We make plastic and metal components in our own plant, with our own toolroom and assembly lines, and want a finished consumer product to fill them. It is a folding camera quadcopter for hobby users, in the middle of its market, so cost matters but the product mustn't feel cheap.

1. Volume: 100,000 a year. Motors, cameras, radios and cells may be catalogue units; we want to make the rest ourselves.
2. Take-off mass under 250 g, battery included, to stay in the lightest registration class.
3. 20 minutes of hover in still air on one charge, at a mean electrical power of 42 W.
4. Folded, without the propeller blades, it fits in 155 x 100 x 65 mm. It opens and folds by hand, without tools.
5. An open arm stays put at full throttle, and takes a 10 N push at the rotor, in the direction of opening, without breaking.
6. A 4K camera that tilts from level to straight down by remote control. Rotor vibration mustn't reach the picture directly.
7. On the ground, the camera clears a flat floor by at least 8 mm at every tilt.
8. It holds position by satellite outdoors and by sight of the ground at low height. Live picture on 5 GHz; recording on a micro SD card (15 x 11 x 1 mm) that the user can change.
9. The battery comes out without tools and goes in one way up only. It must suit our charging cradle: 7.7 V nominal, four blade contacts at 3 mm pitch. The user can see its charge.
10. A user can replace a damaged propeller with a small screwdriver.
11. Outdoor use in dry weather and full sun, 0 to 40 °C.

The designer's answer:

## What 250 g and 20 minutes leave

Hover takes 0.246 kg x 9.81 / 4 = 0.60 N from each rotor. Twenty minutes at 42 W is 14 Wh. Two high-voltage cells in series give 7.7 V x 1.82 Ah = 14.0 Wh and weigh 66 g. With motors, camera, radios and sensors, the bought units come to about 121 g. Everything we make, with screws and wires, must fit in the rest.

Cells a tenth larger would add 6.6 g and take the 246 g estimate over the limit, so the energy is fixed and the rotors must be efficient.

## Rotors and folding

| Choice | Taken | Alternative | Why it loses |
|---|---|---|---|
| Propeller | 128 mm | 102 mm | Ideal hover power rises by 128/102 = 1.25; with about 4 W for electronics, a whole charge lasts only some 16 minutes |
| Folded arms | Rear pair low, front pair high | All at one level | Arms 11 mm wide would lie side by side: 89 + 22 = 111 mm, over the 100 allowed |
| Camera | One driven axis on soft mounts | Three driven axes | Two more 2.1 g servos alone give 250.2 g |
| Arm hold | Spring and face cams | Friction joint | It holds, but doesn't draw the arm onto its stop |

The motors stand 184 mm apart across and 140 mm fore and aft, so the discs clear each other by 12 mm. Front arms swing back and rear arms forward, each by 115 degrees. The rear motors sit 26 mm lower: their propeller pins top out at 29.5 mm above ground, just under the body's shoulders at 29.8 and below the front arms at 33.2. The 0.3 mm under the shoulders has yet to be checked against the stacked tolerances. The rear arms fold first, because the front legs then come to rest behind the rear hinges.

The front arms carry the legs, and two small feet under the tail complete the stance. The tilt axis is 22.4 mm up. The housing's front corner swings at 12.8 mm radius, which leaves 9.6 mm.

## Motor torque

The motor is a 1503 outrunner of 2,750 rpm/V, driving directly. Its torque constant is 60 / (2π x 2,750) = 3.5 mN·m/A. The estimated 13 mN·m at 14,000 rpm therefore takes 3.7 A, against a 4 A motor, a 6 A cut-off for each stage, and a 20 A battery connector for all four. Hover needs about 6 mN·m against 10 rated. Full throttle is over that rating and right at the motor's peak of 13, so its longest burst must be worked out.

## Holding an open arm

Each arm turns on a fixed 2.5 mm steel pin. A coil spring inside the knuckle pushes one acetal face cam against another. With 0.75 mm wire and three active coils it gives 12 N/mm, so 2.0 mm of compression is 24 N. It does two jobs:

- **Against swinging:** 24 N x 2.4 mm x tan 38° = 45 mN·m before friction, against 13 from the motor. The ramps draw the arm home over about its last 20 degrees.
- **Against tipping up:** 24 N on a seat of 5 mm radius resists 120 mN·m. Full thrust is about 0.60 x (14,000/9,500)² = 1.3 N. It acts 80 mm from the seat's far edge, on which the arm would tip: 104 mN·m, less about 12 for the arm's own weight. So the spring must press with clearly more than 92 / 5 = 18.4 N. Wire of 0.7 mm would give only 18 N, and the arm could lift off its seat until the pin's 0.12 mm of play stopped it, after about 2 degrees.

As the arm turns, the lobes press the spring 0.85 mm further, to 34 N. That puts some 920 MPa of shear in the wire, under half its tensile strength of 2,000 or more, and folding takes under 2 N at the rotor. With the arm at rest, the estimated stress is about 10 MPa in cams and belly cover and 20 in the retainers. Creep in a hot sun isn't worked out, for these or for the lower shell's rear ears: (24 - 18.4) / 12 = 0.47 mm of it would use up the margin against tipping.

A 10 N push at the rotor puts 10 x 75 / 9.7 = 77 N on a rear arm's stop. So that arm has a radial shoulder that meets the wall of its pocket end on. The front arms stop on the edges of their windows.

## Camera on soft mounts

A sub-micro servo turns the camera through 28 and 32 teeth. Its rated 12 mN·m becomes 13.7 at the camera. Ten grams held 5 mm off the axis would need only 0.5. The opposite pivot is hollow and passes the camera's lead.

The 13 g gimbal hangs on four hollow silicone dampers, estimated at 0.46 N/mm each along their axis. That gives √(1,840 / 0.013) / 2π = 60 Hz, well below the rotors' 158 Hz in hover.

## Battery, heat and radio

The pack slides in from the tail between wedge rails that fit its two bevelled lower edges; upside down it jams at the mouth. Two side latches hold it. There is 2.0 mm above the cells for swelling. A button and four lamps show at the rear.

The 2.5 W video module lies in the belly on a finned aluminium spreader over air slots. The floor above it is closed, to keep its heat from the pack. The flow camera looks down behind it. The flight board and satellite receiver lie on a deck above the pack. The compass is in the nose, away from motor currents. A strip antenna stands in each front leg.

## What each piece is made of

At 100,000 a year, moulds pay for nearly every shape.

| Pieces | Material | Process and what it asks |
|---|---|---|
| Upper and lower shell | ASA, 0.9 and 1.2 mm | Moulded; bears sun; slides for vents, mesh recesses and card slot |
| Arms and covers, belly cover, pack case and lid | PC-ABS | Moulded; tougher, for knocks; draft and cored posts |
| Camera housing, yoke, cheek covers, deck, damper plate, mesh panels, power button | ABS | Moulded |
| Propeller hubs, blades, hinge retainers | PA6-GF30 | Moulded; blades 0.8 mm or more, except at the trailing edge |
| Hinge cams, tilt wheel, pivot bush | Acetal | Moulded |
| Tilt pinion | PA6 | Moulded |
| Hinge and blade pins | Steel C10C | Cold headed |
| Hinge springs | Spring steel | Coiled, nickel plated |
| Dampers | Silicone | Moulded on a core, then stripped off |
| Heat spreader | Aluminium 6063 | Sawn from extrusion, drilled, anodised |
| Vent grilles | Aluminium 5052 | Stamped |
| Thermal pad; cell pad | Silicone; foam | Die cut |
| Light guide, status lens | PC | Moulded |
| Flight board, pack board | FR4 | Etched and reflowed |

There are 63 screws of five kinds.

## Wires through the hinges

Three 0.8 mm leads run from each motor through the hollow arm and round the hinge pin, with slack for the fold. The rear leads rise past the pack in walled ducts and are gripped in slots of the deck.

## Assembly and service

1. Glue the mesh panels, press the hinge pins and rear fixed cams into the lower shell, and fit video module, flow camera and spreader from below.
2. Build the arms with motors, springs and sliding cams. Fit the front pair from above, under their retainers.
3. Fit the compass, then the finished gimbal. Plug in the video module through the open belly.
4. Fit the rear arms from below and close the belly cover.
5. Fit deck and boards, solder twelve motor leads, and close the upper shell with screws from below.
6. Fit the propellers by hand of rotation, then the pack.

The blade pins are pressed in, so a user changes a whole propeller by two M1.6 screws.

## Check against the brief

| Need | Verdict |
|---|---|
| 100,000 a year, made in-house | Partly met: servo, sensors, connectors, switch and screws are bought too, and the two boards need an electronics line; may all these come from suppliers? |
| Under 250 g | To be tested: 246 g estimated; wires and bought units could add up to 5 g, and the heavier pack board a little more, which would miss it, so over 1 g must come off our own pieces |
| 20 minutes at 42 W | Missed: 14.0 / 42 = 20 minutes, but with the cells fully drained and no landing reserve. The flight board is to start a landing with a tenth of the charge left, which leaves 0.9 x 20 = 18 minutes of hover; would the buyer take this shorter hover, or a heavier class? |
| Folded 155 x 100 x 65 mm | Met: 138 x 89 x 56 without blades |
| Arm stays put at full throttle | To be tested: by estimate the hinge holds 45 against 13 mN·m in swing, and 120 against about 92 in tipping |
| 10 N at the rotor | To be tested: estimated stress 36 to 38 MPa at the stops; ASA yields at about 45 when cool and lower in the sun, so the stops' thickness must be worked out for that heat |
| Tilt and vibration | Tilt drawn for 0 to 90 degrees down, if the servo's data confirm the 90 x 32 / 28 = 103 it must turn; isolation to be tested |
| 8 mm under the camera | Met: 9.6 at the worst tilt |
| Position, live picture, card | Card met: 11 x 1 mm in a slot of 12 x 1.6; units provided for the rest; radio and position hold to be tested |
| Battery | Met: 7.7 V, 3 mm pitch, one way up, four lamps |
| Propeller change | Met: two M1.6 screws; marks for the two hands aren't in the model yet and must be added |
| Sun, 0 to 40 °C | To be tested: only the two shells are of ASA, so the other outside pieces need UV-stabilised grades; no seals, so dry weather only |
| Mid-market cost | Not costed; moulds, bought units and assembly must be priced before release |

One more weak spot is the pack's power board: held at 15 A in hot air, its copper is estimated at over 120 °C. Beside lithium cells that is a fire risk: the board needs thicker copper and transistors of lower resistance, sized for 15 A in 40 °C air, and this takes some of the 4 g left. The cells heat themselves too. So the flight board is to watch the thermistor on the cells and a second one among the pack board's transistors, not in the model yet, and to ease the throttle toward hover from 55 and 80 °C; the usual limits are 60 for such cells and 85 for a gauge chip. At the 5.5 A of hover the board makes under a seventh of the heat. The first units need weighing, a thrust test on the hinges and a full-throttle heat run.

The model that follows doesn't have the stronger pack board yet, so safe running at 15 A is missed. The board's copper, transistors and mass must be worked out before the model is released.

design.py (build123d, millimetres) builds the pieces and their assembly, and ends with product, the parts list, where each made piece names the folder of its shop programs. Its other words: bodies: what moves as one, the first standing still; joins: how the copies of a body hold; joints: a tree, each at 0 in the pose drawn; stops: copies that meet at the end of a range; couples: gears, screws, belts and cables; followers: pushed along until they touch; springs: their two ends; cables: drawn only; order: each copy with the way it comes from, and how far; show: about six seconds of the product at work; limbs: a latch, tab or flap that bends as part of its piece; yearly: how many are made in a year; spec: the ratings, loads, sizes and flows of such a product; drives: what moves each axis; tools: tool points with their payload; balances: it walks, flies, swims or balances. Part 1 of 3:

FILE: design.py
"""Folding GPS camera quadcopter. The nose points to -y; the drone's left side is +x."""

import functools
import math

from build123d import *


# Mouldings and screws
WALL = 1.0
LID_WALL = 0.9  # upper shell and pack lid, which only cover
ARM_WALL = 1.2
FRAME_WALL = 1.2  # lower shell, deck, camera housing and the dampers' seats
DRAFT = 1.0
FINE_DRAFT = 0.6
SHUT_OFF = 3.2  # lean of an edge beside which the two halves of a mould shut on each other
GATE_SUNK = 0.6  # depth of a flat that takes a gate's vestige
EDGE_R = 0.8
CORNER_R = 0.5  # inside corners between walls, and at the roots of ribs and bosses
RIB = 0.8  # behind a face that shows
SMALL = dict(d=1.4, pilot=1.1, clear=1.6, boss=3.2, head=2.7, high=1.15)  # thread-forming screw 1.4
LARGE = dict(d=1.7, pilot=1.35, clear=1.9, boss=3.8, head=3.2, high=1.4)  # thread-forming screw 1.7

# Levels of the body
BELLY_SEAM = 8.4
FLOOR = 18.6  # underside of the pack's floor, and of the upper ears
SHOULDER_LOW = 29.8
SEAM = 38.7
NOSE_SEAM = 44.0

# Plan of the body, on the +x side
NOSE = (16.3, -80.0)
NOSE_CORNER = (29.0, -68.5)  # at the nose seam
CHEEK = (29.6, -66.8)
SHOULDER_FRONT = (32.0, -47.0)
SHOULDER_REAR = (32.0, -31.0)
WAIST = (21.7, -19.0)
TAIL_SEAM = 44.0
NOSE_LEAN, FACET_LEAN, SHOULDER_LEAN, UPPER_LEAN = 7, 9.5, 3, 5.5
UNDERSIDE = [(-79.0, 35.6), (-70.0, 32.4), (-46.0, SHOULDER_LOW)]  # (y, z) under the nose
HULL_LOW = 19.8  # half width at the belly seam
HULL_REAR = 38.5
CHIN = [(20.6, -52.5, 30.4), (19.2, -39.3, BELLY_SEAM)]
KEEL = (16.5, -30.0, 5.3)  # front corner of the flat belly
BAND = [(22.8, FLOOR), (22.6, 31.0), (21.9, 32.2), (WAIST[0], SEAM)]  # (x, z) of the band between the folded arms
BAND_FRONT = [(-6.8, FLOOR), (-18.0, SEAM)]
TAIL_CORNER, TAIL_BACK, TAIL_LEAN = (22.6, 49.6), (14.5, 57.5), 9  # at the pack's seam
TAIL_NOTCH = 47.2
ROOF = [(-84, 43.8, 0.1), (-76, 45.9, 0.5), (-68, 47.4, 1.1), (-57, 49.0, 1.0), (-43, 50.4, 0.9), (-30, 51.1, 1.1),
        (-14, 52.0, 2.1), (6, 53.0, 3.1), (31, 53.7, 3.8), (60, 52.6, 3.7)]  # y, crown, drop at x = 20
SPINE = [(-83, 16.5, 43.6, 0.1), (-78, 16.1, 45.7, 0.3), (-73, 15.7, 47.6, 0.4), (-66, 14.9, 49.5, 0.6), (-53, 13.4, 51.7, 0.8),
         (-32, 11.1, 53.2, 0.9), (-11, 9.1, 53.9, 0.9), (11, 7.0, 54.3, 0.8), (37, 4.8, 54.4, 0.6)]  # y, half width and height of the crease, crown
SPINE_FLANK = 40
SPINE_END = [(34.5, 53.5), (31.5, 55.2)]
CAMERA_WINDOW = [(14.0, -75.0), (18.4, -69.5), (18.4, -43.0)]
WINDOW_SILL = 17.1
MESH = [(4.9, -1.15), (15.4, -1.15), (16.9, -5.6), (17.3, -10.3), (12.9, -11.0), (4.4, -8.8)]  # on the facet, from the nose's corner
MESH_PITCH, MESH_DEPTH, MESH_SUNK = (1.5, 1.0), 1.6, 0.45
MESH_GATE = (9.0, -2.0, -0.85)  # in a hollow behind the panel's upper edge
SCOOP = [(0.9, -7.7), (0.9, -1.15)]  # here the facet begins to fall toward the mesh
VENT = [(16.0, 46.8), (17.8, 41.4), (34.8, 41.4), (33.0, 46.8)]  # (y, z)
VENT_PITCH, VENT_HOLE, GRILLE, GRILLE_T = (1.45, 1.5), 0.95, (21.6, 7.8), 0.3

# Arms: drawn along x from the pivot, the face that folds against the body toward +y
FRONT_PIVOT, FRONT_ANGLE = (26.5, -38.0), -25
REAR_PIVOT, REAR_ANGLE = (28.0, 28.0), 27
FOLD = 115
MOTOR_AT = (74.5, -5.0)
ARM_FACES = (-7.0, 4.0)
POD_R = 9.0
FRONT = dict(seam=35.0, top=43.8, mount=39.3, knuckle=5.5, low=33.2, crown=((12.5, 45.2), (66, 44.4)))
REAR = dict(seam=9.7, top=18.4, mount=13.2, knuckle=8.8, low=7.6, crown=((12.5, 18.4), (66, 18.0)))
POD_RIM = 1.9  # above the motor's mounting face
NECK = (12.5, 3.4)  # the rear arm is narrower up to here
REAR_COVER_STEP = (15.0, 19.0, 8.55)
GROOVES = (50.9, 57.2)
ARM_SCREWS = [(24.0, -2.8), (59.0, -2.8)]
WIRE_EXIT = (147, 157)  # direction in which the leads leave a front and a rear knuckle
WIRE_SLOT = (13.4, 16.2, 66)  # rear knuckle: from z, to z, half angle
LEG_ANGLE = -15
LEG = [(0.0, 6.6, 9.6, 4.9, 3.6), (FRONT["seam"], 6.2, 12.3, 6.2, 4.3), (41.1, 5.0, 8.5, 5.8, 4.2)]  # z, inner and outer face from the motor, their half widths
LEG_POCKET = 4.0
EAR_R, EAR_TANGENTS, EAR_BACK, EAR_TOP = 8.9, (-52, 30), 38.7, (22.8, 24.6)
POCKET_R = 9.3
STOP_WAY, STOP_LONG = -53, 11.0  # shoulder of a rear arm: direction of its radial face, and x of its tail
BELLY_REAR_LOW = [(18.0, 2.4), (36.0, 3.9)]
BELLY_BLEND = 100.0  # of its floor's two creases, inside

# Hinge unit, the same for all four arms
PIN_D, PIN_LENGTH, PIN_POINT = 2.5, 17.0, (0.3, 0.4)
PIN_PLAY, PIN_PRESS, PIN_BOSS = 0.12, 0.05, 4.4
FRONT_PIN_LOW, REAR_PIN_LOW = 30.7, 5.8
CAM_D, CAM_BASE, CAM_LOBE = 6.0, 1.0, 1.2
CAM_RAMP, CAM_RAMP_R, CAM_ROOF = 38, 2.4, 6  # slope of the ramps at that radius, and of the lobes' tops
CAM_LEG = dict(inner=2.75, outer=3.8, wide=2.0, reach=1.2)  # they stand in their slots before the spring is pressed
CAM_GAP = 1.55  # between the floors of a pair with the arm on a stop: the ramps run on for 10 degrees beyond it
CAM_SUNK = 0.3  # floor of the sliding cam below the knuckle's top
CAM_TRAVEL = 0.95
# 24 N on the greased ramps: they draw the arm home over its last 20 degrees, and hold it with 66 mN m against 13 of the motor
SPRING = dict(wire=0.75, outer=5.2, active_coils=3, free_length=7.4, fitted_length=5.4)
SEAT_R = 5.0
RETAINER_WAY, RETAINER_SPREAD, RETAINER_REACH, RETAINER_HIGH, RETAINER_FLAT = 195, 65, 10.0, 3.1, 4.0
RETAINER_SEAT, RETAINER_BOSS, RETAINER_WIDE = 1.7, 3.55, 5.9
SPIGOT = 0.6  # so deep the shell's posts stand in a retainer and in the belly cover
CLOSE, FREE = 0.05, 0.4  # play of a fit that locates, and of one that takes up the scatter between two mouldings

# Motors and propellers
BELL_D, BELL_LOW, MOTOR_HIGH, BASE_D, BASE_HIGH = 18.0, 2.3, 9.2, 15.4, 2.0
STATOR_D, SHAFT_D = 15.0, 2.0
MOTOR_PCD, HUB_SCREWS = 9.0, 12.0  # M2 in the base, M1.6 in the bell
MOTOR_TURN, MOTOR_CUP = 45, (4.3, 6.2)  # direction of the first motor screw; bore and outside of its cup in the arm's cover
HUB_SEAT, HUB_SLOT, HUB_HIGH, HUB_LONG, HUB_WIDE = 1.3, (2.2, 4.7), 6.4, 16.2, 5.8
HUB_COUNTERBORE = 3.8  # for the head of an M1.6 pan head screw, 3.2 across
BLADE_PIVOT, BLADE_PIN, BLADE_EYE = 5.2, (1.6, 6.2, 2.9, 0.7), (5.4, 2.35)
BLADE = [(1.2, 2.0, 0.0, -2.0, 0.0, 1.9), (3.4, 2.3, 0.3, -2.5, -0.35, 1.6), (6.0, 3.4, 0.9, -4.6, -1.4, 1.3), (10.0, 5.2, 1.5, -8.2, -2.2, 1.2),
         (17.0, 7.0, 2.0, -10.4, -2.5, 1.1), (26.0, 7.2, 1.6, -10.2, -2.3, 1.0), (37.0, 6.0, 0.8, -8.6, -1.7, 0.95), (48.0, 4.6, 0.3, -6.8, -0.9, 0.9),
         (54.5, 3.0, 0.1, -6.0, -0.5, 0.85), (58.6, -2.6, -0.1, -5.6, -0.2, 0.8)]  # from the pivot: x, leading edge y and z, trailing edge y and z, thickness
BLADE_WALL = 0.8  # the least that filled nylon is moulded to, kept out to the tip and back to the taper
BLADE_CAMBER, BLADE_TAPER, BLADE_EDGE = 0.03, 1.2, 0.25  # width of the trailing edge's taper, and its thickness at the end
AEROFOIL = [(0.02, 0.45), (0.1, 0.82), (0.3, 1.0)]  # the nose: share of the chord, share of the thickness
BLADE_SWING = (-70, 102)  # back to the hub's foot, forward to its post
ROTOR_POSE = {"front left": (46, -4, -5), "front right": (117, 4, 22), "rear left": (-72, 29, 21), "rear right": (42, 0, -7)}  # hub, and each blade on it

# Camera: about the tilt axis
TILT = (0, -62.0, 22.4)
CAMERA_W, CAMERA_R, CAMERA_FACE, CAMERA_FRONT = 20.0, 9.3, (17.6, 15.0), 10.9
LENS_RING, LENS_D = 10.0, 6.2
CAMERA_SCREWS = 6.8
CHEEK_R, CHEEK_X, CHEEK_COVER = 10.0, (10.15, 14.5), 1.3
YOKE = (-5.7, 27.3, -3.4, 14.6)  # front, rear, underside of its tail, top
YOKE_ARCH = (8.4, 1.2)  # over the camera: half width, height
YOKE_STEP, CHEEK_FLOOR = 9.4, 11.4  # y of the step ahead of the servo's bed; x of the floor behind the gears
LEAD_HOLE, LEAD_SLIT = (17, 6), 1.2  # the camera's lead is laid in sideways, with both its plugs on
AXLE_D, AXLE_FLATS = 6.0, 4.8
MODULE, WHEEL_TEETH, PINION_TEETH, SERVO_WAY, GEAR_X = 0.5, 32, 28, 22, (11.7, 13.9)
BACKLASH, BUSH_FLANGE = 0.15, 0.9
SERVO = (16.2, 8.3, 16.0)  # case: long, thick, along its shaft
CHEEK_SCREWS, CHEEK_SEAT = [(0.0, 11.4), (25.0, -1.2)], 1.0  # and the thickness of the cover under their heads
DAMPERS, DAMPER_HIGH = [(19.3, -64.5), (19.3, -52.5)], 4.5
# Of 30 Shore A, each gives 0.46 N/mm along its axis and 0.26 across: the 13 g of the gimbal swing at 60 and 45 Hz, the rotors turn at 150 to 233
DAMPER = dict(wall=0.5, neck=2.7, lip=3.3, ball=3.8)  # radii

# Inside the body
FLOOR_FRONT, FLOOR_NOTCH = -33.0, (5.5, -28.5)
BAY_X = 20.3
SHELL_SCREW_FRONT, SHELL_SCREW_REAR, SHELF = (27.0, -53.5), (18.4, 41.5), 1.4
PLATE_SCREW, DECK_SCREW = (26.0, -60.0), (8.5, -29.4)
BELLY_SCREWS, BELLY_CUP = [(14.2, -27.0), (14.4, 32.5)], 9.6
HINGE_SCREW = (21.1, 17.4)  # with the rear belly screw it holds the belly cover up against a hinge's spring
FOOT_AT, BELLY_BEAM = (7.0, 31.5), 12.0  # top of the rib from one rear hinge to the other
VIDEO, VIDEO_AT, VIDEO_SCREWS, VIDEO_Z, VIDEO_HIGH = (34.0, 34.0), -5.5, (27.0, 28.0), 15.3, 3.6
VIDEO_TONGUE, VIDEO_PLUGS, ANTENNA_PLUG = (22.0, 5.0), 3.5, 9.0  # its sockets face the open belly, ahead of the fins
SPREADER, SPREADER_T, FINS, FIN_PITCH, FIN = (31.0, 32.0), 0.8, 9, 2.8, (0.8, 4.2)
FLOW_AT, FLOW_SCREWS, FLOW_Z = 21.0, 17.0, 11.5
DUCT, DUCT_WALL, DUCT_LEADS = (16.9, 9.9, 16.4), 1.05, (18.9, 13.3)  # for the rear motors' leads: its face beside the pack, from y, to y
LEAD_D = 0.8
CARD_SLOT = (VIDEO_AT, VIDEO_Z - 1.9, 12.0, 1.6)  # takes a micro SD card, 15 x 11 x 1: y, z, width, height
CARD_END, CARD_PUSH = -20.1, 1.1  # the card ends level with the skin, and a fingertip pushes it in to the floor of a dish
DECK = (-27.0, 43.5, 16.5)
DECK_WINDOWS = [(9.5, -22, -1), (12.5, -20.5, -7.5), (12.0, 7, 36)]  # half width, from y, to y
BOARD_Z, BOARD_T = 42.2, 1.0
FLIGHT_BOARD, FLIGHT_AT, FLIGHT_SCREWS = (32.6, 42.0), 21.5, [(0.0, -18.8), (-13.2, 18.0), (13.2, 18.0)]
GPS_BOARD, GPS_AT, GPS_SCREWS = (29.0, 24.0), -14.0, (24.0, 19.0)
COMPASS, COMPASS_Z = (12.0, 5.5), 40.6  # in the nose, over 25 from the motors' leads and the servo
PACK_X, PACK_FRONT, PACK_Z, PACK_SEAM = 16.5, -26.4, (19.7, 38.4), 28.2
PACK_NOSE, PACK_KEY = (1.5, 2.6), 2.0  # taper of its nose; bevel of its two lower edges, with which it enters one way up only
CELL, CELLS_FRONT = (30.0, 65.0, 7.4), -23.5  # 2.0 are free above the two, for them to swell by 13.5 %
PACK_BOARD, PACK_BOARD_Y, PACK_BOARD_Z = (28.0, 24.4), 49.7, 33.3
LATCH_ROOT, LATCH_X, LATCH_CATCH, LATCH_BARB, LATCH_PAD = 27.0, (18.05, 20.05), 42.1, 1.1, (45.0, 49.2, 22.7)  # 4 N on each pad
BUTTON_X, LAMPS_X, LAMP_PITCH = 7.5, -5.5, 3.0
CONTACT_Z, CONTACT_PITCH = 44.3, 3.0
CELL_PADS = {"plus": (8.4, 27.6), "minus": (-8.4, 23.9), "tap": (0, 28.5), "thermistor": (0, 32.0)}  # (x, z)
LAMP_AT, LAMP_LENS, LAMP_T = 11.0, 10.0, 2.2  # status lamps on the flight board; width of their lens in the tail, and its height
PAD_X, PAD_PITCH, MOTOR_PADS = 14.6, 3.6, (6.8, 28.7)  # three pads for each motor: front, rear
FLIGHT_PLUGS, RADIO_PAD = {"servo": (0, -12.6), "video": (-12.4, -3.8), "GPS": (11.8, -3.7)}, (15.1, -8.7)  # on the flight board


def polar(r, angle, at=(0, 0)):
    return (at[0] + r * math.cos(math.radians(angle)), at[1] + r * math.sin(math.radians(angle)))


def both(points):
    """Each point, and its twin on the other side of the body."""
    return [(side * p[0], *p[1:]) for p in points for side in (1, -1)]


def tan(angle):
    return math.tan(math.radians(angle))


def peg(at, root, tip, d, lean=FINE_DRAFT):
    """A round boss or cored hole along z, d across at its tip and wider toward its root."""
    plane = Plane((*at, root), z_dir=(0, 0, tip - root))
    return Solid.make_cone(d / 2 + abs(tip - root) * tan(lean), d / 2, abs(tip - root), plane)


def slotted(at, mouth, floor, d, way=0, lean=FINE_DRAFT):
    """A cored hole that is close on a pin of d across the direction way, and free along it."""
    with BuildSketch(mode=Mode.PRIVATE) as slot:
        with Locations(at):
            SlotCenterToCenter(FREE, d + CLOSE, way)
    return drawn(slot.sketch, floor, mouth, -lean)


def outline(points, radius=0):
    with BuildSketch() as sketch:
        with BuildLine():
            Polyline(*points, close=True)
        make_face()
        if radius:
            fillet(sketch.vertices(), radius)
    return sketch.sketch


def rectangle(x0, x1, y0, y1, radius=0):
    return outline([(x0, y0), (x1, y0), (x1, y1), (x0, y1)], radius)


def drawn(sketch, root, tip, lean=DRAFT):
    """The sketch at z = root, drawn to z = tip, narrowing by its draft."""
    with BuildPart() as solid:
        extrude(Pos(0, 0, root) * sketch, abs(tip - root), dir=(0, 0, tip - root))
        if lean:
            sides = [f for f in solid.faces() if abs(f.normal_at().Z) < 0.5]
            draft(sides, Plane((0, 0, root), z_dir=(0, 0, tip - root)), lean)
    return solid.part


def eased(shape, where=lambda p: True, inside=False, least=50):
    """Rounds a shape's outside corners, or its inside ones, that turn by more than least degrees and whose middle lies where."""
    solid, sides, sharp = shape.solid(), {}, []
    for face in solid.faces():
        for edge in face.edges():
            sides.setdefault(edge, []).append(face)
    for edge, faces in sides.items():
        if len(faces) == 2 and edge.length > 0.001 and where(edge @ 0.5):
            a, b = (face.normal_at(edge @ 0.5) for face in faces)
            if a.get_angle(b) > least and (a.cross(b).dot(edge % 0.5) < 0) == inside:
                sharp.append(edge)
    return solid.fillet(CORNER_R, sharp)


def across(points, x0=-60, x1=60, radius=0):
    """A side view (y, z) drawn from x0 to x1."""
    return Plane.YZ * drawn(outline(points, radius), x0, x1, 0)


def along(points, y0, y1, radius=0):
    """A front view (x, z) drawn from y0 to y1."""
    return Plane.XZ * drawn(outline(points, radius), -y0, -y1, 0)


def evenly(rows, count):
    """Rows at even steps of their first value, on smooth curves through the given ones."""
    rates = [[(v - u) / (b[0] - a[0]) for u, v in zip(a, b)] for a, b in zip(rows, rows[1:])]
    slopes = [rates[0], *([2 * p * q / (p + q) if p * q > 0 else 0 for p, q in zip(a, b)] for a, b in zip(rates, rates[1:])), rates[-1]]
    out = []
    for i in range(count):
        s = rows[0][0] + (rows[-1][0] - rows[0][0]) * i / (count - 1)
        k = max(j for j in range(len(rates)) if rows[j][0] <= s)
        h = rows[k + 1][0] - rows[k][0]
        t = (s - rows[k][0]) / h
        out.append([(1 + 2 * t) * (1 - t) ** 2 * a + t * (1 - t) ** 2 * h * p + t * t * (3 - 2 * t) * b + t * t * (t - 1) * h * q
                    for a, b, p, q in zip(rows[k], rows[k + 1], slopes[k], slopes[k + 1])])
    return out


def flipped(shape, plane=Plane.YZ):
    return shape.mirror(plane)


def pair(shape):
    return [shape, flipped(shape)]


def sided(plane, side):
    """A place on the left side, or its twin on the right."""
    o, x, z = ((side * v.X, v.Y, v.Z) for v in (plane.origin, plane.x_dir, plane.z_dir))
    return Location(Plane(o, Vector(x) * side, z))


def flank(a, b, z, lean):
    """A facet through two points of the plan at height z, wider above by lean."""
    out = Vector(b[1] - a[1], a[0] - b[0]).normalized()
    return Plane((*a, z), x_dir=(b[0] - a[0], b[1] - a[1], 0), z_dir=out - Vector(0, 0, tan(lean)))


def slope(a, b):
    """A facet across the body through two points (y, z); run toward +y, it faces down."""
    return Plane((0, *a), x_dir=(1, 0, 0), z_dir=(0, b[1] - a[1], a[0] - b[0]))


def facet(a, b, c):
    normal = (Vector(b) - Vector(a)).cross(Vector(c) - Vector(a))
    return Plane(a, z_dir=normal if normal.X > 0 else -normal)


def faceted(facets, low, high, inset=0.0):
    """The block between two heights that the facets and their twins leave, each moved in by inset."""
    block = Solid.make_box(100, 200, high - low, Plane((-50, -110, low)))
    for plane in facets:
        o, n = plane.origin - plane.z_dir * inset, plane.z_dir
        for side in (1, -1) if abs(n.X) > 1e-6 else (1,):
            block = block.split(Plane((side * o.X, o.Y, o.Z), z_dir=(side * n.X, n.Y, n.Z)), Keep.BOTTOM).solid()
    return block


def arm_place(front, side=1):
    pivot, angle = (FRONT_PIVOT, FRONT_ANGLE) if front else (REAR_PIVOT, REAR_ANGLE)
    return Pos(side * pivot[0], pivot[1]) * Rot(0, 0, angle if side > 0 else 180 - angle)


def hand(front, side):
    """1 where an arm is as drawn, -1 where it is the mirror image."""
    return side if front else -side


def swept(front, play=0.0):
    """The plan that a left arm sweeps between its two stops."""
    way, place = hand(front, 1), arm_place(front)
    outer, inner = ARM_FACES[0] - play, (ARM_FACES[1] if front else NECK[1]) + play
    spot = lambda turn, x, y: tuple((place * Rot(0, 0, way * turn) * Pos(x, way * y)).position)[:2]
    stop = [(3, outer)] if front else [polar(r, STOP_WAY - math.degrees(play / POCKET_R)) for r in (3, 30)]
    return outline([*(spot(0, *p) for p in stop), spot(0, 30, outer), spot(FOLD / 2, 40, 0), spot(FOLD, 30, inner), spot(FOLD, 3, inner)])


def cam_legs(play=0.0):
    x0, x1, y = CAM_LEG["inner"] - play, CAM_LEG["outer"] + play, CAM_LEG["wide"] / 2 + play
    return [rectangle(x0, x1, -y, y), rectangle(-x1, -x0, -y, y)]


def cam_outline(play=0.0):
    with BuildSketch() as sketch:
        Circle(CAM_D / 2 + play)
        add(cam_legs(play))
    return sketch.sketch


def cam_seat(mouth, floor):
    """A fixed cam is pressed into it; its legs lie along y."""
    return Rot(0, 0, 90) * drawn(cam_outline(-0.02), mouth, floor, 0)


def fixed_cam_angle(front):
    """Of the left fixed cam's lobes, in the plan."""
    return RETAINER_WAY + 90 if front else 90


def sliding_cam_angle(front):
    """Of the sliding cam's lobes on the arm as drawn: open and shut, they rest on a ramp and press the arm on its stop."""
    own = fixed_cam_angle(front) - (FRONT_ANGLE if front else REAR_ANGLE)
    return hand(front, 1) * own - FOLD / 2


PLATE_Z = TILT[2] + YOKE[3] + DAMPER_HIGH
RETAINER_Z = FRONT["top"] + 0.15
CAM_BACK = CAM_GAP + CAM_BASE - CAM_SUNK  # of the fixed cam, above the knuckle


# The body's skin

NOSE_FRONT = flank((0, NOSE[1]), NOSE, NOSE_SEAM, NOSE_LEAN)
FACET = flank(NOSE, NOSE_CORNER, NOSE_SEAM, FACET_LEAN)
UPPER_SIDE = flank(WAIST, (WAIST[0], TAIL_SEAM), SEAM, -UPPER_LEAN)
RETAINER_SCREWS = [polar(RETAINER_REACH, RETAINER_WAY + s * RETAINER_SPREAD, FRONT_PIVOT) for s in (1, -1)]


def shoulder_facets(lean):
    return [flank(CHEEK, SHOULDER_FRONT, SEAM, lean), flank(SHOULDER_FRONT, SHOULDER_REAR, SEAM, lean), flank(SHOULDER_REAR, WAIST, SEAM, lean)]


def tail_facets(lean):
    return [flank(TAIL_CORNER, TAIL_BACK, PACK_SEAM, lean), flank(TAIL_BACK, (0, TAIL_BACK[1]), PACK_SEAM, lean)]


def over_seam():
    """All that lies above the seam between the shells."""
    return across([(-100, NOSE_SEAM), (NOSE_CORNER[1], NOSE_SEAM), (CHEEK[1], SEAM), (80, SEAM), (80, 70), (-100, 70)])


@functools.cache
def head(inset=0.0):
    """Nose and shoulders of the lower shell; behind the mesh panels its wall is double."""
    facets = [NOSE_FRONT, FACET.offset(-inset * (MESH_DEPTH + WALL - FRAME_WALL) / FRAME_WALL), *shoulder_facets(SHOULDER_LEAN),
              slope(*UNDERSIDE[:2]), slope(*UNDERSIDE[1:]), flank((1, -16), (0, -16), SEAM, DRAFT)]
    block = faceted(facets, SHOULDER_LOW + inset, 50, inset)
    return block if inset else block.fillet(EDGE_R, [e for e in block.edges() if e.center().Z < 49 and e.center().Y < -17.5])


@functools.cache
def hull(inset=0.0):
    side = facet((HULL_LOW, 0, BELLY_SEAM), (HULL_LOW, 1, BELLY_SEAM), (WAIST[0], 0, SEAM))
    facets = [side, slope(CHIN[0][1:], CHIN[1][1:]), facet(*CHIN, (HULL_LOW, KEEL[1], BELLY_SEAM)), flank((1, HULL_REAR), (0, HULL_REAR), BELLY_SEAM, DRAFT)]
    block = faceted(facets, BELLY_SEAM - inset, SEAM + inset, inset)
    return block if inset else block.fillet(EDGE_R, [e for e in block.edges() if e.center().Y < -45 and 15 < e.center().Z < 30])


def ear_outline(inner):
    """Plan of a rear hinge's ear, from x = inner outward."""
    a, b = (polar(EAR_R, t, REAR_PIVOT) for t in EAR_TANGENTS)
    foot = (HULL_LOW, a[1] - (a[0] - HULL_LOW) / tan(-EAR_TANGENTS[0]))
    corner = (b[0] - (EAR_BACK - b[1]) * tan(EAR_TANGENTS[1]), EAR_BACK)
    with BuildSketch() as sketch:
        with BuildLine():
            Polyline(b, corner, (inner, EAR_BACK), (inner, foot[1]), foot, a)
            ThreePointArc(a, polar(EAR_R, 0, REAR_PIVOT), b)
        make_face()
    return sketch.sketch


@functools.cache
def upper_ear(inset=0.0):
    with BuildPart() as ear:
        with BuildSketch() as plan:
            add(ear_outline(12))
            if inset:
                offset(amount=-inset, kind=Kind.INTERSECTION)
        add(drawn(plan.sketch, FLOOR, EAR_TOP[0] - inset / 2, 7))
        extrude(ear.faces().sort_by(Axis.Z)[-1], EAR_TOP[1] - EAR_TOP[0] - inset / 2, taper=48)
    return ear.part


@functools.cache
def under_roof(inset=0.0):
    """All that lies under the cambered roof and its spine."""
    def section(y, half, edge, crown, foot):
        a, b = Vector(-half, y, edge - inset), Vector(half, y, edge - inset)
        return Wire([Edge.make_three_point_arc(a, (0, y, crown - inset), b), *Wire.make_polygon([b, (foot[0], y, foot[1]), (-foot[0], y, foot[1]), a], close=False).edges()])

    with BuildPart() as roof:
        add(Solid.make_loft([section(y, 36, crown - drop * (36 / 20) ** 2, crown, (36, 30)) for y, crown, drop in evenly(ROOF, 14)]))
        spine = Solid.make_loft([section(y, half - 0.4 * inset, z, z + rise, (half - 0.4 * inset + 6 / tan(SPINE_FLANK), z - 6 - inset)) for y, half, z, rise in evenly(SPINE, 14)])
        add(spine.split(slope(*SPINE_END).offset(-inset), Keep.BOTTOM))
    return roof.part


@functools.cache
def canopy(inset=0.0):
    """The upper shell's outer body, or with an inset the room in it."""
    nose = [flank((0, NOSE[1]), NOSE, NOSE_SEAM, -UPPER_LEAN), flank(NOSE, NOSE_CORNER, NOSE_SEAM, -UPPER_LEAN)]
    with BuildPart() as body:
        add(faceted([*nose, *shoulder_facets(-SHOULDER_LEAN), flank((1, -15), (0, -15), SEAM, 0)], 35, 60, inset))
        add(faceted([UPPER_SIDE, *tail_facets(-TAIL_LEAN), flank((0, -30), (1, -30), SEAM, 0)], 35, 60, inset))
        if not inset:
            fillet([e for e in body.edges() if 40 < e.center().Z < 55 and e.center().Y > -70], 2 * EDGE_R)
        add(under_roof(inset), mode=Mode.INTERSECT)
        if not inset:
            eaves = [e for e in body.edges() if e.bounding_box().min.Z > 44.5 and e.center().Y > -66 and abs(e.center().X) > 20 or e.bounding_box().min.Z > 48 and e.center().Y > 44]
            fillet(eaves, EDGE_R)
    return body.part


def vent_plane():
    """On the upper shell's left side: x runs aft, y up."""
    return UPPER_SIDE.shift_origin(UPPER_SIDE.from_local_coords((-WAIST[1], -SEAM)))


def vent_window(reach=1.0):
    """Of the left vent; it draws straight out to the side."""
    return Solid.extrude((vent_plane().offset(-LID_WALL - 0.3) * outline(VENT, 0.9)).face(), (LID_WALL + 0.3 + reach, 0, 0))


def grille_holes(row):
    return [((i - 6 + (row % 2 - 0.5) / 2) * VENT_PITCH[0], (row - 1.5) * VENT_PITCH[1]) for i in range(13)]


def make_vent_grille():
    with BuildPart() as grille:
        with BuildSketch():
            RectangleRounded(*GRILLE, 0.8)
            with Locations(*[hole for row in range(4) for hole in grille_holes(row)]):
                Circle(VENT_HOLE / 2, mode=Mode.SUBTRACT)
        extrude(amount=GRILLE_T)
    return grille.part


def grille_place(side):
    plane = vent_plane().offset(-LID_WALL - GRILLE_T)
    return sided(plane.shift_origin(plane.from_local_coords((Vector(VENT[0]) + Vector(VENT[2])) / 2)), side)


def arm_notches():
    return pair(drawn(swept(True, 0.15), FRONT["crown"][0][1] + 0.3, SEAM - 1, -SHUT_OFF))


def tail_notch():
    """Takes the pack's cap."""
    return drawn(rectangle(-60, 60, TAIL_SEAM + 0.05, 70), TAIL_NOTCH, 30, -SHUT_OFF)


def lens_notch():
    """In the tail's rim."""
    return drawn(rectangle(-LAMP_LENS / 2 - 0.15, LAMP_LENS / 2 + 0.15, 50, 70), TAIL_NOTCH, TAIL_NOTCH + LAMP_T, SHUT_OFF)


def make_upper_shell():
    with BuildPart() as shell:
        add(canopy())
        add(over_seam(), mode=Mode.INTERSECT)
        add(eased(canopy(LID_WALL), lambda p: p.Z > SEAM), mode=Mode.SUBTRACT)
        add([*arm_notches(), tail_notch(), lens_notch(), *pair(vent_window())], mode=Mode.SUBTRACT)
        with BuildPart(mode=Mode.PRIVATE) as posts:  # cored up to the roof, each with a thin rib to the flank
            for (x, y), size, foot in ((SHELL_SCREW_FRONT, LARGE, SEAM), (SHELL_SCREW_REAR, SMALL, SEAM + FRAME_WALL)):
                add(peg((x, y), 52, foot, size["boss"] - 0.1))
                add(drawn(rectangle(x, x + 5, y - RIB / 2, y + RIB / 2), foot + 0.5, 52, -FINE_DRAFT))
                add(peg((x, y), foot - 0.1, foot + 14, size["pilot"] - 0.2, 0.5), mode=Mode.SUBTRACT)
            y = FLIGHT_AT + LAMP_AT + 4
            add(drawn(rectangle(-1.8, 1.8, y, y + RIB + 0.1), TAIL_NOTCH + LAMP_T, 55, -FINE_DRAFT))  # carries the status lens
            add(canopy(WALL / 2), mode=Mode.INTERSECT)
        add(pair(posts.part))
        for y in (-7, 5):  # lugs that locate it in the lower shell
            lug = along([(18.7, 49.6), (20.2, 49.6), (21.2, SEAM), (20.4, SEAM), (20.2, SEAM - 1.5), (19.1, SEAM - 1.5)], y - 1, y + 1)
            add(pair(lug & drawn(rectangle(0, 30, y - 0.45, y + 0.45), SEAM - 2, 50, -FINE_DRAFT)))
    return shell.part


def make_status_lens():
    """Leads the light of the flight board's two lamps to the tail: a bevel turns it aft."""
    y0, x, top = FLIGHT_AT + LAMP_AT - LAMP_T / 2, 1.8, TAIL_NOTCH + LAMP_T
    half = [(x, y0), (x, TAIL_SEAM - 2), (LAMP_LENS / 2, 52), (LAMP_LENS / 2, 58)]
    with BuildPart() as lens:
        add(drawn(outline([*half, *[(-a, b) for a, b in half[::-1]]]), TAIL_NOTCH, top))
        add(drawn(rectangle(-x, x, y0, y0 + LAMP_T), TAIL_NOTCH, BOARD_Z + BOARD_T + 1.2))
        split(bisect_by=slope((y0 + LAMP_T, top), (y0, TAIL_NOTCH)), keep=Keep.BOTTOM)
        split(bisect_by=tail_facets(-TAIL_LEAN)[1], keep=Keep.BOTTOM)
    return lens.part


def camera_window():
    (x0, y0), (x1, y1), (_, y2) = CAMERA_WINDOW
    plan = drawn(outline([(x0, y0), (x1, y1), (x1, y2), (-x1, y2), (-x1, y1), (-x0, y0)]), WINDOW_SILL, 37, 0)
    return plan & along([(-x1, WINDOW_SILL), (x1, WINDOW_SILL), (x1, 45), (-x1, 45)], -80, -40, 2)


def mesh_recess(play=0.0):
    """On the facet. Its inner side is bevelled, so that it draws straight forward."""
    with BuildSketch(mode=Mode.PRIVATE) as plan:
        add(outline(MESH, 0.5))
        if play:
            offset(amount=-play)
    aft = FACET.to_local_coords(FACET.origin + Vector(0, 1, 0))
    bevel = Plane((MESH[0][0] - 0.05 + play, MESH[0][1], 0), z_dir=Vector(*MESH[0]).sub(Vector(*MESH[-1])).cross(aft))
    return drawn(plan.sketch, 0, -MESH_DEPTH + play / 3, FACET_LEAN + 1.5).split(bevel, Keep.BOTTOM if bevel.z_dir.X < 0 else Keep.TOP)


def mesh_scoop():
    """The recess, and the shallow ramp that leads into it from the nose's corner."""
    run = MESH[0][0] - SCOOP[1][0]
    ramp = Plane((*SCOOP[1], 0), z_dir=(MESH_SUNK / run, 0, 1))
    return mesh_recess().fuse(drawn(outline([*SCOOP[::-1], (MESH[-1][0] + 1, MESH[-1][1] - 0.25), (MESH[0][0] + 1, MESH[0][1])]), 0, -1, FACET_LEAN + 1.5).split(ramp, Keep.TOP))


def card_slot(x=-23):
    """With its dish."""
    y, z, wide, high = CARD_SLOT
    around = lambda more, radius: rectangle(y - wide / 2 - more, y + wide / 2 + more, z - high / 2 - more, z + high / 2 + more, radius)
    floor = CARD_END + CARD_PUSH
    dish = loft([Pos(0, 0, floor) * around(1.2, 1.5), Pos(0, 0, floor - 1.6) * around(2.8, 3.1)], mode=Mode.PRIVATE)
    return Plane.YZ * dish.fuse(drawn(around(0, 0.4), floor, -17.5, 0), drawn(around(2.8, 3.1), floor - 1.6, x, 0))


@functools.cache
def lower_body():
    """The lower shell's outer body, before its top is cut to the seam."""
    with BuildPart() as body:
        add(head())
        add(hull())
        band = along([*BAND, *[(-x, z) for x, z in BAND[::-1]]], BAND_FRONT[1][0] - 1, TAIL_SEAM + 1)
        add(band.split(slope(*BAND_FRONT[::-1]), Keep.BOTTOM).split(flank((1, TAIL_SEAM), (0, TAIL_SEAM), PACK_SEAM, -FINE_DRAFT), Keep.BOTTOM))  # its end stops the pack's cap
        add(pair(upper_ear()))
        with BuildPart(mode=Mode.PRIVATE) as pocket:  # wall round the rear knuckle: its two ends are the arm's stops
            add(peg(REAR_PIVOT, FLOOR, BELLY_SEAM, 2 * (POCKET_R + WALL)))
            add(drawn(outline([(19.5, 7), (24.6, 18.2), (24.6, 24), (19.5, 24)]), FLOOR, BELLY_SEAM, FINE_DRAFT))
            add(drawn(swept(False, 0.05), BELLY_SEAM - 1, FLOOR, FINE_DRAFT), mode=Mode.SUBTRACT)
        add(pair(pocket.part))
    return body.part


def floor_front():
    """The floor's front edge, and the step that runs down from it in each side wall; it faces forward."""
    return flank((0, FLOOR_FRONT), (1, FLOOR_FRONT), FLOOR + WALL, -SHUT_OFF)


def top_room(inset=FRAME_WALL):
    """The lower shell's room above its floor."""
    floor = FLOOR + min(inset, WALL)
    with BuildPart() as room:
        add(hull(inset))
        add(faceted([floor_front()], 0, floor), mode=Mode.SUBTRACT)
        add(head(inset))
        x0, x1 = BAY_X + FRAME_WALL - inset, WAIST[0] - inset
        bay = along([(x0, floor), (x1, SEAM), (x1, SEAM + 1), (-x1, SEAM + 1), (-x1, SEAM), (-x0, floor)], BAND_FRONT[1][0], TAIL_SEAM + 1)
        add(bay.split(slope(*BAND_FRONT[::-1]).offset(-inset), Keep.BOTTOM))
    return room.part


def floor_holes():
    """A notch for the leads of the video module. Over the module the floor is shut, and keeps its heat from the pack."""
    x, y = FLOOR_NOTCH
    windows = [rectangle(-x, x, FLOOR_FRONT - 2, y, 1), *(rectangle(a - 5, a + 5, 25, 35.5, 1) for a in (-6, 6))]
    return [drawn(s, FLOOR - 0.4, FLOOR + WALL + 0.2, 0) for s in windows]


def duct():
    """Keeps a rear motor's leads from the pack, from the floor to the deck; its aft wall is slanted to lead the pack past."""
    (x, y0, y1), t = DUCT, DUCT_WALL
    return drawn(outline([(22, y0), (22, y0 + t), (x + t, y0 + t), (x + t, y1 - t / 2), (22, y1 + 3), (22, y1 + 4.2), (x, y1), (x, y0)]), SEAM, FLOOR + 0.5, -FINE_DRAFT)


def rail():
    """The pack rides between the two on its bevelled edges; upside down it jams just inside the mouth."""
    x, z = PACK_X - PACK_KEY + 0.1, FLOOR + WALL
    wedge = along([(x - 0.2, z - 0.2), (x + 1.4, z + 1.4), (x + 2.35, z + 1.4), (x + 2.4, z - 0.2)], PACK_FRONT + 4, HULL_REAR)
    return wedge.split(slope((HULL_REAR - 0.6, z), (HULL_REAR - 3, z + 1.4)), Keep.BOTTOM)


def shelf_shaft():
    """The way up to the left rear shell screw, from under the tail. Its notch in the wall is the catch of the pack's latch."""
    x, y = SHELL_SCREW_REAR
    top, low = SEAM - SHELF, FLOOR - 0.3
    shaft = drawn(rectangle(PACK_X + 0.1, 30, y - 1.82, y + 1.82), top, low, -SHUT_OFF)
    way = drawn(rectangle(0, BAY_X + 0.19, 0, 60), top, low, -FINE_DRAFT)
    notch = drawn(rectangle(x, LATCH_X[1] + LATCH_BARB + 0.2, 0, LATCH_CATCH + 0.4), PACK_SEAM + 0.3, low, -FINE_DRAFT)
    return shaft & way.fuse(notch)


def deck_post_core():
    return peg(DECK_SCREW, FLOOR - 1, SEAM - 6, SMALL["clear"])


def arm_windows():
    """Their two edges are the front arms' stops, at the height of the arms' seam."""
    sill = FRONT["low"] - 0.2
    return pair(drawn(swept(True, 0.02 - (FRONT["seam"] - sill) * tan(SHUT_OFF)), sill, SEAM + 1, -SHUT_OFF))


def make_lower_shell():
    with BuildPart() as shell:
        add(lower_body())
        add(over_seam(), mode=Mode.SUBTRACT)
        add(eased(top_room(), lambda p: FLOOR < p.Z < SEAM - 1.5 and p.Y < TAIL_SEAM and not BAND_FRONT[1][0] < p.Y < 0), mode=Mode.SUBTRACT)
        with BuildPart(mode=Mode.PRIVATE) as belly_room:
            add(drawn(rectangle(FRAME_WALL - HULL_LOW, HULL_LOW - FRAME_WALL, FLOOR_FRONT - 2, HULL_REAR - FRAME_WALL), BELLY_SEAM - 0.1, FLOOR + WALL - FRAME_WALL, FINE_DRAFT))
            split(bisect_by=floor_front().offset(0.2), keep=Keep.BOTTOM)
            add([peg(p, FLOOR + 1, BELLY_SEAM - 1, 2 * (POCKET_R + WALL)) for p in both([REAR_PIVOT])], mode=Mode.SUBTRACT)
            add([peg(p, FLOOR + 0.5, BELLY_CUP, LARGE["boss"]) for p in both(BELLY_SCREWS)], mode=Mode.SUBTRACT)
            add([peg(p, FLOOR + 0.5, VIDEO_Z, SMALL["boss"]) for p in corners(VIDEO_SCREWS, VIDEO_AT)], mode=Mode.SUBTRACT)
            add([peg(p, FLOOR + 0.5, FLOW_Z, SMALL["boss"]) for p in both([(FLOW_SCREWS / 2, FLOW_AT)])], mode=Mode.SUBTRACT)
        add(eased(belly_room.part, lambda p: p.Z > FLOW_Z + 1 and p.Y > FLOOR_FRONT + 1), mode=Mode.SUBTRACT)
        add(camera_window(), mode=Mode.SUBTRACT)
        add(pair(FACET * mesh_scoop()), mode=Mode.SUBTRACT)
        add(drawn(rectangle(-19, CARD_END + CARD_PUSH + WALL, VIDEO_AT - 8.4, VIDEO_AT + 8.4), CARD_SLOT[1] - 3.2, FLOOR, -FINE_DRAFT))  # behind the dish
        add(card_slot(), mode=Mode.SUBTRACT)
        add([drawn(rectangle(x - 1.7, x + 1.7, HULL_REAR - 2, HULL_REAR + 1), BELLY_SEAM - 0.1, FLOOR - 2) for x in (-10, -5, 0, 5, 10)], mode=Mode.SUBTRACT)  # air from the fins leaves here
        add(arm_windows(), mode=Mode.SUBTRACT)

        with BuildPart(mode=Mode.PRIVATE) as hollows:  # of the rear hinge
            add(upper_ear(1.3 * WALL))
            add(peg(REAR_PIVOT, FLOOR - 1, 30, 2 * POCKET_R - 0.5), mode=Mode.INTERSECT)
            add(drawn(rectangle(0, BAND[0][0], 0, 50), FLOOR - 1, 30, -FINE_DRAFT), mode=Mode.SUBTRACT)
            on_pivot, seat = Pos(REAR_PIVOT) * Rot(0, 0, fixed_cam_angle(False)), REAR["top"] + CAM_BACK
            add(on_pivot * drawn(cam_outline(WALL - 0.1), FLOOR - 1, 30, -FINE_DRAFT), mode=Mode.SUBTRACT)
            add(eased(hollows.part, lambda p: p.Z > EAR_TOP[0]), mode=Mode.REPLACE)
            add(Pos(REAR_PIVOT) * cam_seat(FLOOR - 0.1, seat))
            add(on_pivot * drawn(cam_outline(-0.02), seat, EAR_TOP[1] - 1.3 * WALL, FINE_DRAFT) - peg(REAR_PIVOT, EAR_TOP[1], seat, PIN_BOSS - 0.2))
            add(peg(REAR_PIVOT, seat, REAR_PIN_LOW + PIN_LENGTH, PIN_D - PIN_PRESS, 0.1))
            add(peg(REAR_PIVOT, BELLY_SEAM - 1, FLOOR, 2 * POCKET_R - 0.2))
            add(peg(HINGE_SCREW, BELLY_SEAM - 0.1, BELLY_SEAM + 7.5, LARGE["pilot"] - 0.05))
            add(drawn(rectangle(16, 21, REAR_PIVOT[1] - 2.2, REAR_PIVOT[1] + 3), BELLY_SEAM - 1, FLOOR - 1.5))  # leads
            add(drawn(rectangle(DUCT_LEADS[0] - 0.9, DUCT_LEADS[0] + 0.9, DUCT_LEADS[1] - 2.2, DUCT_LEADS[1] + 2.2, 0.5), FLOOR + WALL + 0.1, BELLY_SEAM - 0.1, -FINE_DRAFT))  # up into the duct
        add(pair(hollows.part), mode=Mode.SUBTRACT)

        with BuildPart(mode=Mode.PRIVATE) as posts:  # on the left side
            seat = FRONT["low"] - 0.03
            add(peg(FRONT_PIVOT, SHOULDER_LOW, seat, 2 * SEAT_R) - peg(FRONT_PIVOT, seat, SHOULDER_LOW, 2 * SEAT_R - 1.8))
            add(peg(FRONT_PIVOT, SHOULDER_LOW, seat, PIN_BOSS + 0.6))
            add([peg(p, FLOOR + 0.5, RETAINER_Z + SPIGOT, LARGE["boss"]) for p in RETAINER_SCREWS])
            add(peg(PLATE_SCREW, SHOULDER_LOW, PLATE_Z, SMALL["boss"]))
            add(peg(SHELL_SCREW_FRONT, SHOULDER_LOW, SEAM, LARGE["head"] + 2.4))
            add(peg(DECK_SCREW, FLOOR + 0.5, SEAM, SMALL["boss"] + 0.2))
            add(duct())
            add(head(WALL / 2) + top_room(WALL / 2), mode=Mode.INTERSECT)
        add(pair(posts.part))
        at_post = lambda p: p.Z < FRONT["low"] and any(math.dist((p.X, p.Y), post) < 2.6 for post in both([DECK_SCREW, PLATE_SCREW, FRONT_PIVOT]))
        beside_duct = lambda p: abs(p.Z - (FLOOR + SEAM) / 2) < 2 and 0 < p.Y < REAR_PIVOT[1] and not DUCT[1] + 0.5 < p.Y < DUCT[2] + 2.5
        add(eased(shell.part, lambda p: at_post(p) or beside_duct(p), inside=True, least=45), mode=Mode.REPLACE)
        with BuildPart(mode=Mode.PRIVATE) as fittings:  # on the left side
            x, y = SHELL_SCREW_REAR
            add(drawn(rectangle(PACK_X + 0.2, WAIST[0] - 0.6, y - 1.8, y + 1.8), SEAM - SHELF, SEAM, 0))  # shelf
            add(rail())
        add(pair(fittings.part))
        add(drawn(rectangle(-BAY_X, BAY_X, HULL_REAR, TAIL_SEAM), FLOOR, FLOOR + WALL - FRAME_WALL, 0))  # the floor keeps its thickness to the mouth

        holes = [peg(FRONT_PIVOT, FRONT["low"], FRONT_PIN_LOW, PIN_D - PIN_PRESS, 0.1), shelf_shaft(),
                 *[peg(p, RETAINER_Z + 1, RETAINER_Z - 10, LARGE["pilot"] - 0.15) for p in RETAINER_SCREWS],
                 peg(PLATE_SCREW, PLATE_Z + 0.1, PLATE_Z - 8.5, SMALL["pilot"] - 0.1), peg(DECK_SCREW, SEAM + 0.1, SEAM - 5, SMALL["pilot"] - 0.05), deck_post_core(),
                 peg(SHELL_SCREW_FRONT, SHOULDER_LOW - 1, SEAM - 1.5, LARGE["head"] + 0.4), peg(SHELL_SCREW_FRONT, SEAM - 2, SEAM + 1, LARGE["clear"], 0.1),
                 peg(SHELL_SCREW_REAR, SEAM - 2, SEAM + 1, SMALL["clear"], 0.1),
                 *[peg(p, BELLY_CUP - 0.1, FLOOR - 0.2, LARGE["pilot"] - 0.1) for p in BELLY_SCREWS],
                 *[peg((VIDEO_SCREWS[0] / 2, VIDEO_AT + s * VIDEO_SCREWS[1] / 2), VIDEO_Z - 0.1, FLOOR + WALL + 0.1, SMALL["pilot"] - 0.05) for s in (1, -1)],
                 peg((FLOW_SCREWS / 2, FLOW_AT), FLOW_Z - 0.1, FLOOR - 0.2, SMALL["pilot"] - 0.1)]
        add([h for hole in holes for h in pair(hole)], mode=Mode.SUBTRACT)
        add(floor_holes(), mode=Mode.SUBTRACT)
    return shell.part

def belly_body(inset=0.0):
    side, corner = (HULL_LOW, KEEL[1], BELLY_SEAM), CHIN[1]
    rim = lambda p: (p[0], p[1], p[2] - 0.6)  # a land under the seam
    facets = [facet(rim(side), (HULL_LOW, 0, BELLY_SEAM - 0.6), KEEL), facet(rim(corner), rim(side), KEEL), slope(rim(corner)[1:], KEEL[1:]),
              flank(side[:2], (HULL_LOW, 0), BELLY_SEAM, 3), flank(corner[:2], side[:2], BELLY_SEAM, 3), flank((0, corner[1]), corner[:2], BELLY_SEAM, 20), flank((1, 18), (0, 18), 0, 0)]
    with BuildPart() as body:
        with BuildSketch(mode=Mode.PRIVATE) as plan:
            add(ear_outline(0))
            mirror(about=Plane.YZ)
            if inset:
                offset(amount=-inset, kind=Kind.INTERSECTION)
        (x0, z0), (x1, z1) = BELLY_REAR_LOW
        add(drawn(plan.sketch, BELLY_SEAM, z0, 14))
        with BuildSketch(Plane.XZ) as section:
            half = [(x0, z0 + inset), (2 * x1 - x0, 2 * z1 - z0 + inset), (2 * x1 - x0, 20)]
            add(outline([*half, *[(-x, z) for x, z in half[::-1]]]))
            if inset:
                fillet(section.vertices().group_by(Axis.Y)[0], BELLY_BLEND)
        extrude(amount=50, both=True, mode=Mode.INTERSECT)
        if not inset:
            fillet([e for e in body.edges() if e.bounding_box().max.Z < 5 and not (abs(abs(e.center().X) - x0) < 0.1 and e.length > 20)], EDGE_R)
        add(faceted(facets, KEEL[2] + inset, BELLY_SEAM, inset))
    return body.part


def belly_holes():
    slots = [drawn(rectangle(-13, 13, y - 1.2, y + 1.2, 1.1), KEEL[2] - 1, KEEL[2] + WALL + 0.2, 0) for y in range(-21, 8, 4)]
    return [*slots, peg((0, FLOW_AT), 1, 4, 6.0, 10)]


def make_belly_cover():
    with BuildPart() as cover:
        add(eased(belly_body(), inside=True))
        seat, (front_screw, rear_screw), y = REAR_COVER_STEP[2] - 0.03, BELLY_SCREWS, REAR_PIVOT[1]
        posts = [(REAR_PIVOT, seat, PIN_BOSS + FREE), (front_screw, BELLY_CUP, LARGE["head"] + 2.2), (rear_screw, BELLY_CUP + SPIGOT, LARGE["boss"] + FREE + 2 * RIB)]
        with BuildPart(mode=Mode.PRIVATE) as webs:  # up to the seam
            add(peg(REAR_PIVOT, 2, BELLY_SEAM, 2 * SEAT_R + 0.1) - peg(REAR_PIVOT, BELLY_SEAM, 2, 2 * SEAT_R - 2.1))
            add([peg(p, 2, BELLY_SEAM, d + 0.1) for p, _, d in posts])
            add(peg(HINGE_SCREW, 2, BELLY_SEAM, LARGE["head"] + 2.2))
            for a, b in ((REAR_PIVOT, HINGE_SCREW), (polar(SEAT_R - 0.5, 135, REAR_PIVOT), rear_screw), (HINGE_SCREW, rear_screw), (HINGE_SCREW, polar(6, EAR_TANGENTS[0], HINGE_SCREW)), (REAR_PIVOT, polar(9, 0, REAR_PIVOT)), (REAR_PIVOT, (0, y))):  # ribs
                way = math.degrees(math.atan2(b[1] - a[1], b[0] - a[0]))
                add(Pos(a) * Rot(0, 0, way) * drawn(rectangle(0, math.dist(a, b), -RIB / 2, RIB / 2), BELLY_SEAM, 2, -FINE_DRAFT))
        pockets = [eased(pocket, lambda p: p.Z < BELLY_SEAM - 0.2) for pocket in belly_body(WALL).cut(*pair(webs.part)).solids() if pocket.center().X > -1]
        add([*pockets, *(flipped(pocket) for pocket in pockets if pocket.center().X > 1)], mode=Mode.SUBTRACT)
        ring = peg(REAR_PIVOT, BELLY_SEAM, seat, 2 * SEAT_R) - peg(REAR_PIVOT, seat, BELLY_SEAM, 2 * SEAT_R - 1.9)  # the arm turns on it
        foot = peg(FOOT_AT, BELLY_REAR_LOW[0][1] + 0.5, 0, 4.0, 12)
        add([b for boss in (ring, foot, *(peg(p, BELLY_SEAM, tip, d) for p, tip, d in posts)) for b in pair(boss)])
        add(belly_holes(), mode=Mode.SUBTRACT)  # air for the heat spreader, window of the flow camera
        beam = [(18.2, BELLY_SEAM), (15.5, BELLY_BEAM)]  # it carries the thrust of both hinges' springs
        add(along([*beam, *[(-x, z) for x, z in beam[::-1]]], y - 1, y + 1) & drawn(rectangle(-20, 20, y - RIB / 2, y + RIB / 2), BELLY_SEAM, BELLY_BEAM, FINE_DRAFT))
        left, right = both([REAR_PIVOT])  # the left hinge's pin locates it, and the right one clocks it in a slot
        add([peg(left, BELLY_CUP, REAR_PIN_LOW - 0.1, PIN_D + CLOSE, 0.1), peg(left, seat + 0.1, seat - 0.3, PIN_D, 45),
             slotted(right, BELLY_CUP, REAR_PIN_LOW - 0.1, PIN_D, 0, 0.1), slotted(right, seat + 0.1, seat - 0.3, PIN_D - CLOSE, 0, 45)], mode=Mode.SUBTRACT)
        clear, sunk = LARGE["d"] + FREE, LARGE["head"] + FREE + 0.1
        holes = [peg(REAR_PIVOT, REAR_PIN_LOW, BELLY_REAR_LOW[1][1] + 0.5, 1.5), peg(rear_screw, BELLY_CUP + 1, BELLY_CUP, LARGE["boss"] + FREE, 3),
                 *[peg(p, 1, BELLY_CUP - 1.2, sunk) for p in BELLY_SCREWS], *[peg(p, 5, BELLY_CUP + 1, clear, 0.1) for p in BELLY_SCREWS],
                 peg(HINGE_SCREW, 1, BELLY_SEAM - 1.2, sunk), peg(HINGE_SCREW, 5, BELLY_CUP, clear, 0.1), peg(FOOT_AT, BELLY_REAR_LOW[0][1] + WALL + 0.1, WALL, 2.3, 12)]
        add([h for hole in holes for h in pair(hole)], mode=Mode.SUBTRACT)
    return cover.part


def make_mesh_panel(side=1):
    with BuildPart() as panel:
        add(mesh_recess(0.08).split(Plane.XY.offset(-MESH_SUNK), Keep.BOTTOM))
        with BuildSketch(mode=Mode.PRIVATE) as field:
            add(outline(MESH))
            offset(amount=-0.85, kind=Kind.INTERSECTION)
        w, h = MESH_PITCH
        spots = [(4 + (i + k % 2 / 2) * w, -k * h * 0.6 - 1.2) for k in range(17) for i in range(10)]
        diamond = drawn(outline([(0.36 * w, 0), (0, 0.43 * h), (-0.36 * w, 0), (0, -0.43 * h)]), 0.02 - MESH_SUNK, -0.14 - MESH_SUNK, 25)
        add([Pos(p) * diamond for p in spots if field.sketch.face().is_inside(p)], mode=Mode.SUBTRACT)
        x, y, z = MESH_GATE
        add(peg((x, y + 0.6), -MESH_DEPTH, z + 0.1, 1.0, 45), mode=Mode.SUBTRACT)
        if side < 0:
            mirror(about=Plane.YZ, mode=Mode.REPLACE)
    return panel.part


# Arms and hinges

def arm_plan(front, inset=0.0):
    size, (y0, y1) = FRONT if front else REAR, ARM_FACES
    with BuildSketch() as plan:
        Circle(size["knuckle"])
        with Locations(MOTOR_AT):
            Circle(POD_R)
        if front:
            add(outline([polar(size["knuckle"], -106), (5.3, y0), (MOTOR_AT[0], y0), (MOTOR_AT[0], y1), (0, y1)]))
        else:
            add(outline([(0, y0), (MOTOR_AT[0], y0), (MOTOR_AT[0], y1), (NECK[0] + 0.8, y1), NECK, (0, NECK[1])]))
        fillet([v for v in plan.vertices() if 60 < v.X < 70], 3)
        if inset:
            offset(amount=-inset, kind=Kind.INTERSECTION)
    return plan.sketch


def arm_envelope(front, inset=0.0):
    """The heights of an arm: a front one's top rises toward the face that folds against the body."""
    size, (y0, y1) = FRONT if front else REAR, ARM_FACES

    def section(x, top, fall):
        if front:
            points = [(y0 - 3, top - 2.6 * fall), (y0 + 2.2, top - 0.5 * fall), (y1 - 1.2, top), (y1 + 3, top - 2.6 * fall)]
        else:
            points = [(y0 - 3, top - 3.4 * fall), (y0 + 1, top), (y1 - 1, top), (y1 + 3, top - 3.4 * fall)]
        return Wire.make_polygon([(x, y, z - inset) for y, z in (*points, (y1 + 3, size["seam"] - 2), (y0 - 3, size["seam"] - 2))])

    (x0, z0), (x1, z1) = size["crown"]
    start = 8 if front else 9.5
    beam = Solid.make_loft([section(-10, size["top"], 0), section(start, size["top"], 0), section(x0, z0, 1), section(x1 + 4, z1, 1)], ruled=True)
    with BuildPart() as envelope:
        add(beam)
        add(peg(MOTOR_AT, 50, size["seam"] - 3, 2 * (POD_R + 0.4 + inset)), mode=Mode.SUBTRACT)
        add(drawn(rectangle(55, 90, -20, 10), size["seam"] - 2, size["mount"] + (-WALL if inset else POD_RIM), 0))
        if not front:
            add(peg((0, 0), size["seam"] - 2, size["top"] - inset, 2 * size["knuckle"] + 1))
    return envelope.part


def leg_place():
    return Pos(MOTOR_AT) * Rot(0, 0, LEG_ANGLE)


def leg_section(z, inner, outer, wide, narrow, inset=0.0):
    return leg_place() * Pos(0, 0, z) * outline([(inner + inset, inset - wide), (outer - inset, inset - narrow), (outer - inset, narrow - inset), (inner + inset, wide - inset)], 0.4 if inset else EDGE_R)


def leg_row(z):
    return [a + (b - a) * z / LEG[1][0] for a, b in zip(*LEG[:2])]


def motor_holes():
    return [polar(MOTOR_PCD / 2, MOTOR_TURN + 120 * k, MOTOR_AT) for k in range(3)]


def groove(x, body):
    """A shallow line round the front arm."""
    slab = drawn(rectangle(x - 0.25, x + 0.25, -12, 12), 30, 50, 0)
    return slab - body


def sector(angle, half, r0, r1):
    with BuildSketch() as sketch:
        add(outline([(0, 0), *[polar(2 * r1, angle + k * half / 2) for k in range(-2, 3)]]))
        Circle(r1, mode=Mode.INTERSECT)
        Circle(r0, mode=Mode.SUBTRACT)
    return sketch.sketch


def lead_slot(front, reach=10):
    if front:
        return Rot(0, 0, WIRE_EXIT[0]) * drawn(rectangle(2.6, 7, -2.6, 2.6), FRONT["low"] + WALL, FRONT["seam"] + 1.4)
    return drawn(sector(WIRE_EXIT[1], WIRE_SLOT[2], REAR["knuckle"] - ARM_WALL - 0.4, reach), *WIRE_SLOT[:2], 0)


def lead_hole():
    return Pos(MOTOR_AT) * Rot(0, 0, MOTOR_TURN + 60) * rectangle(4.4, 7.4, -1.7, 1.7, 0.6)
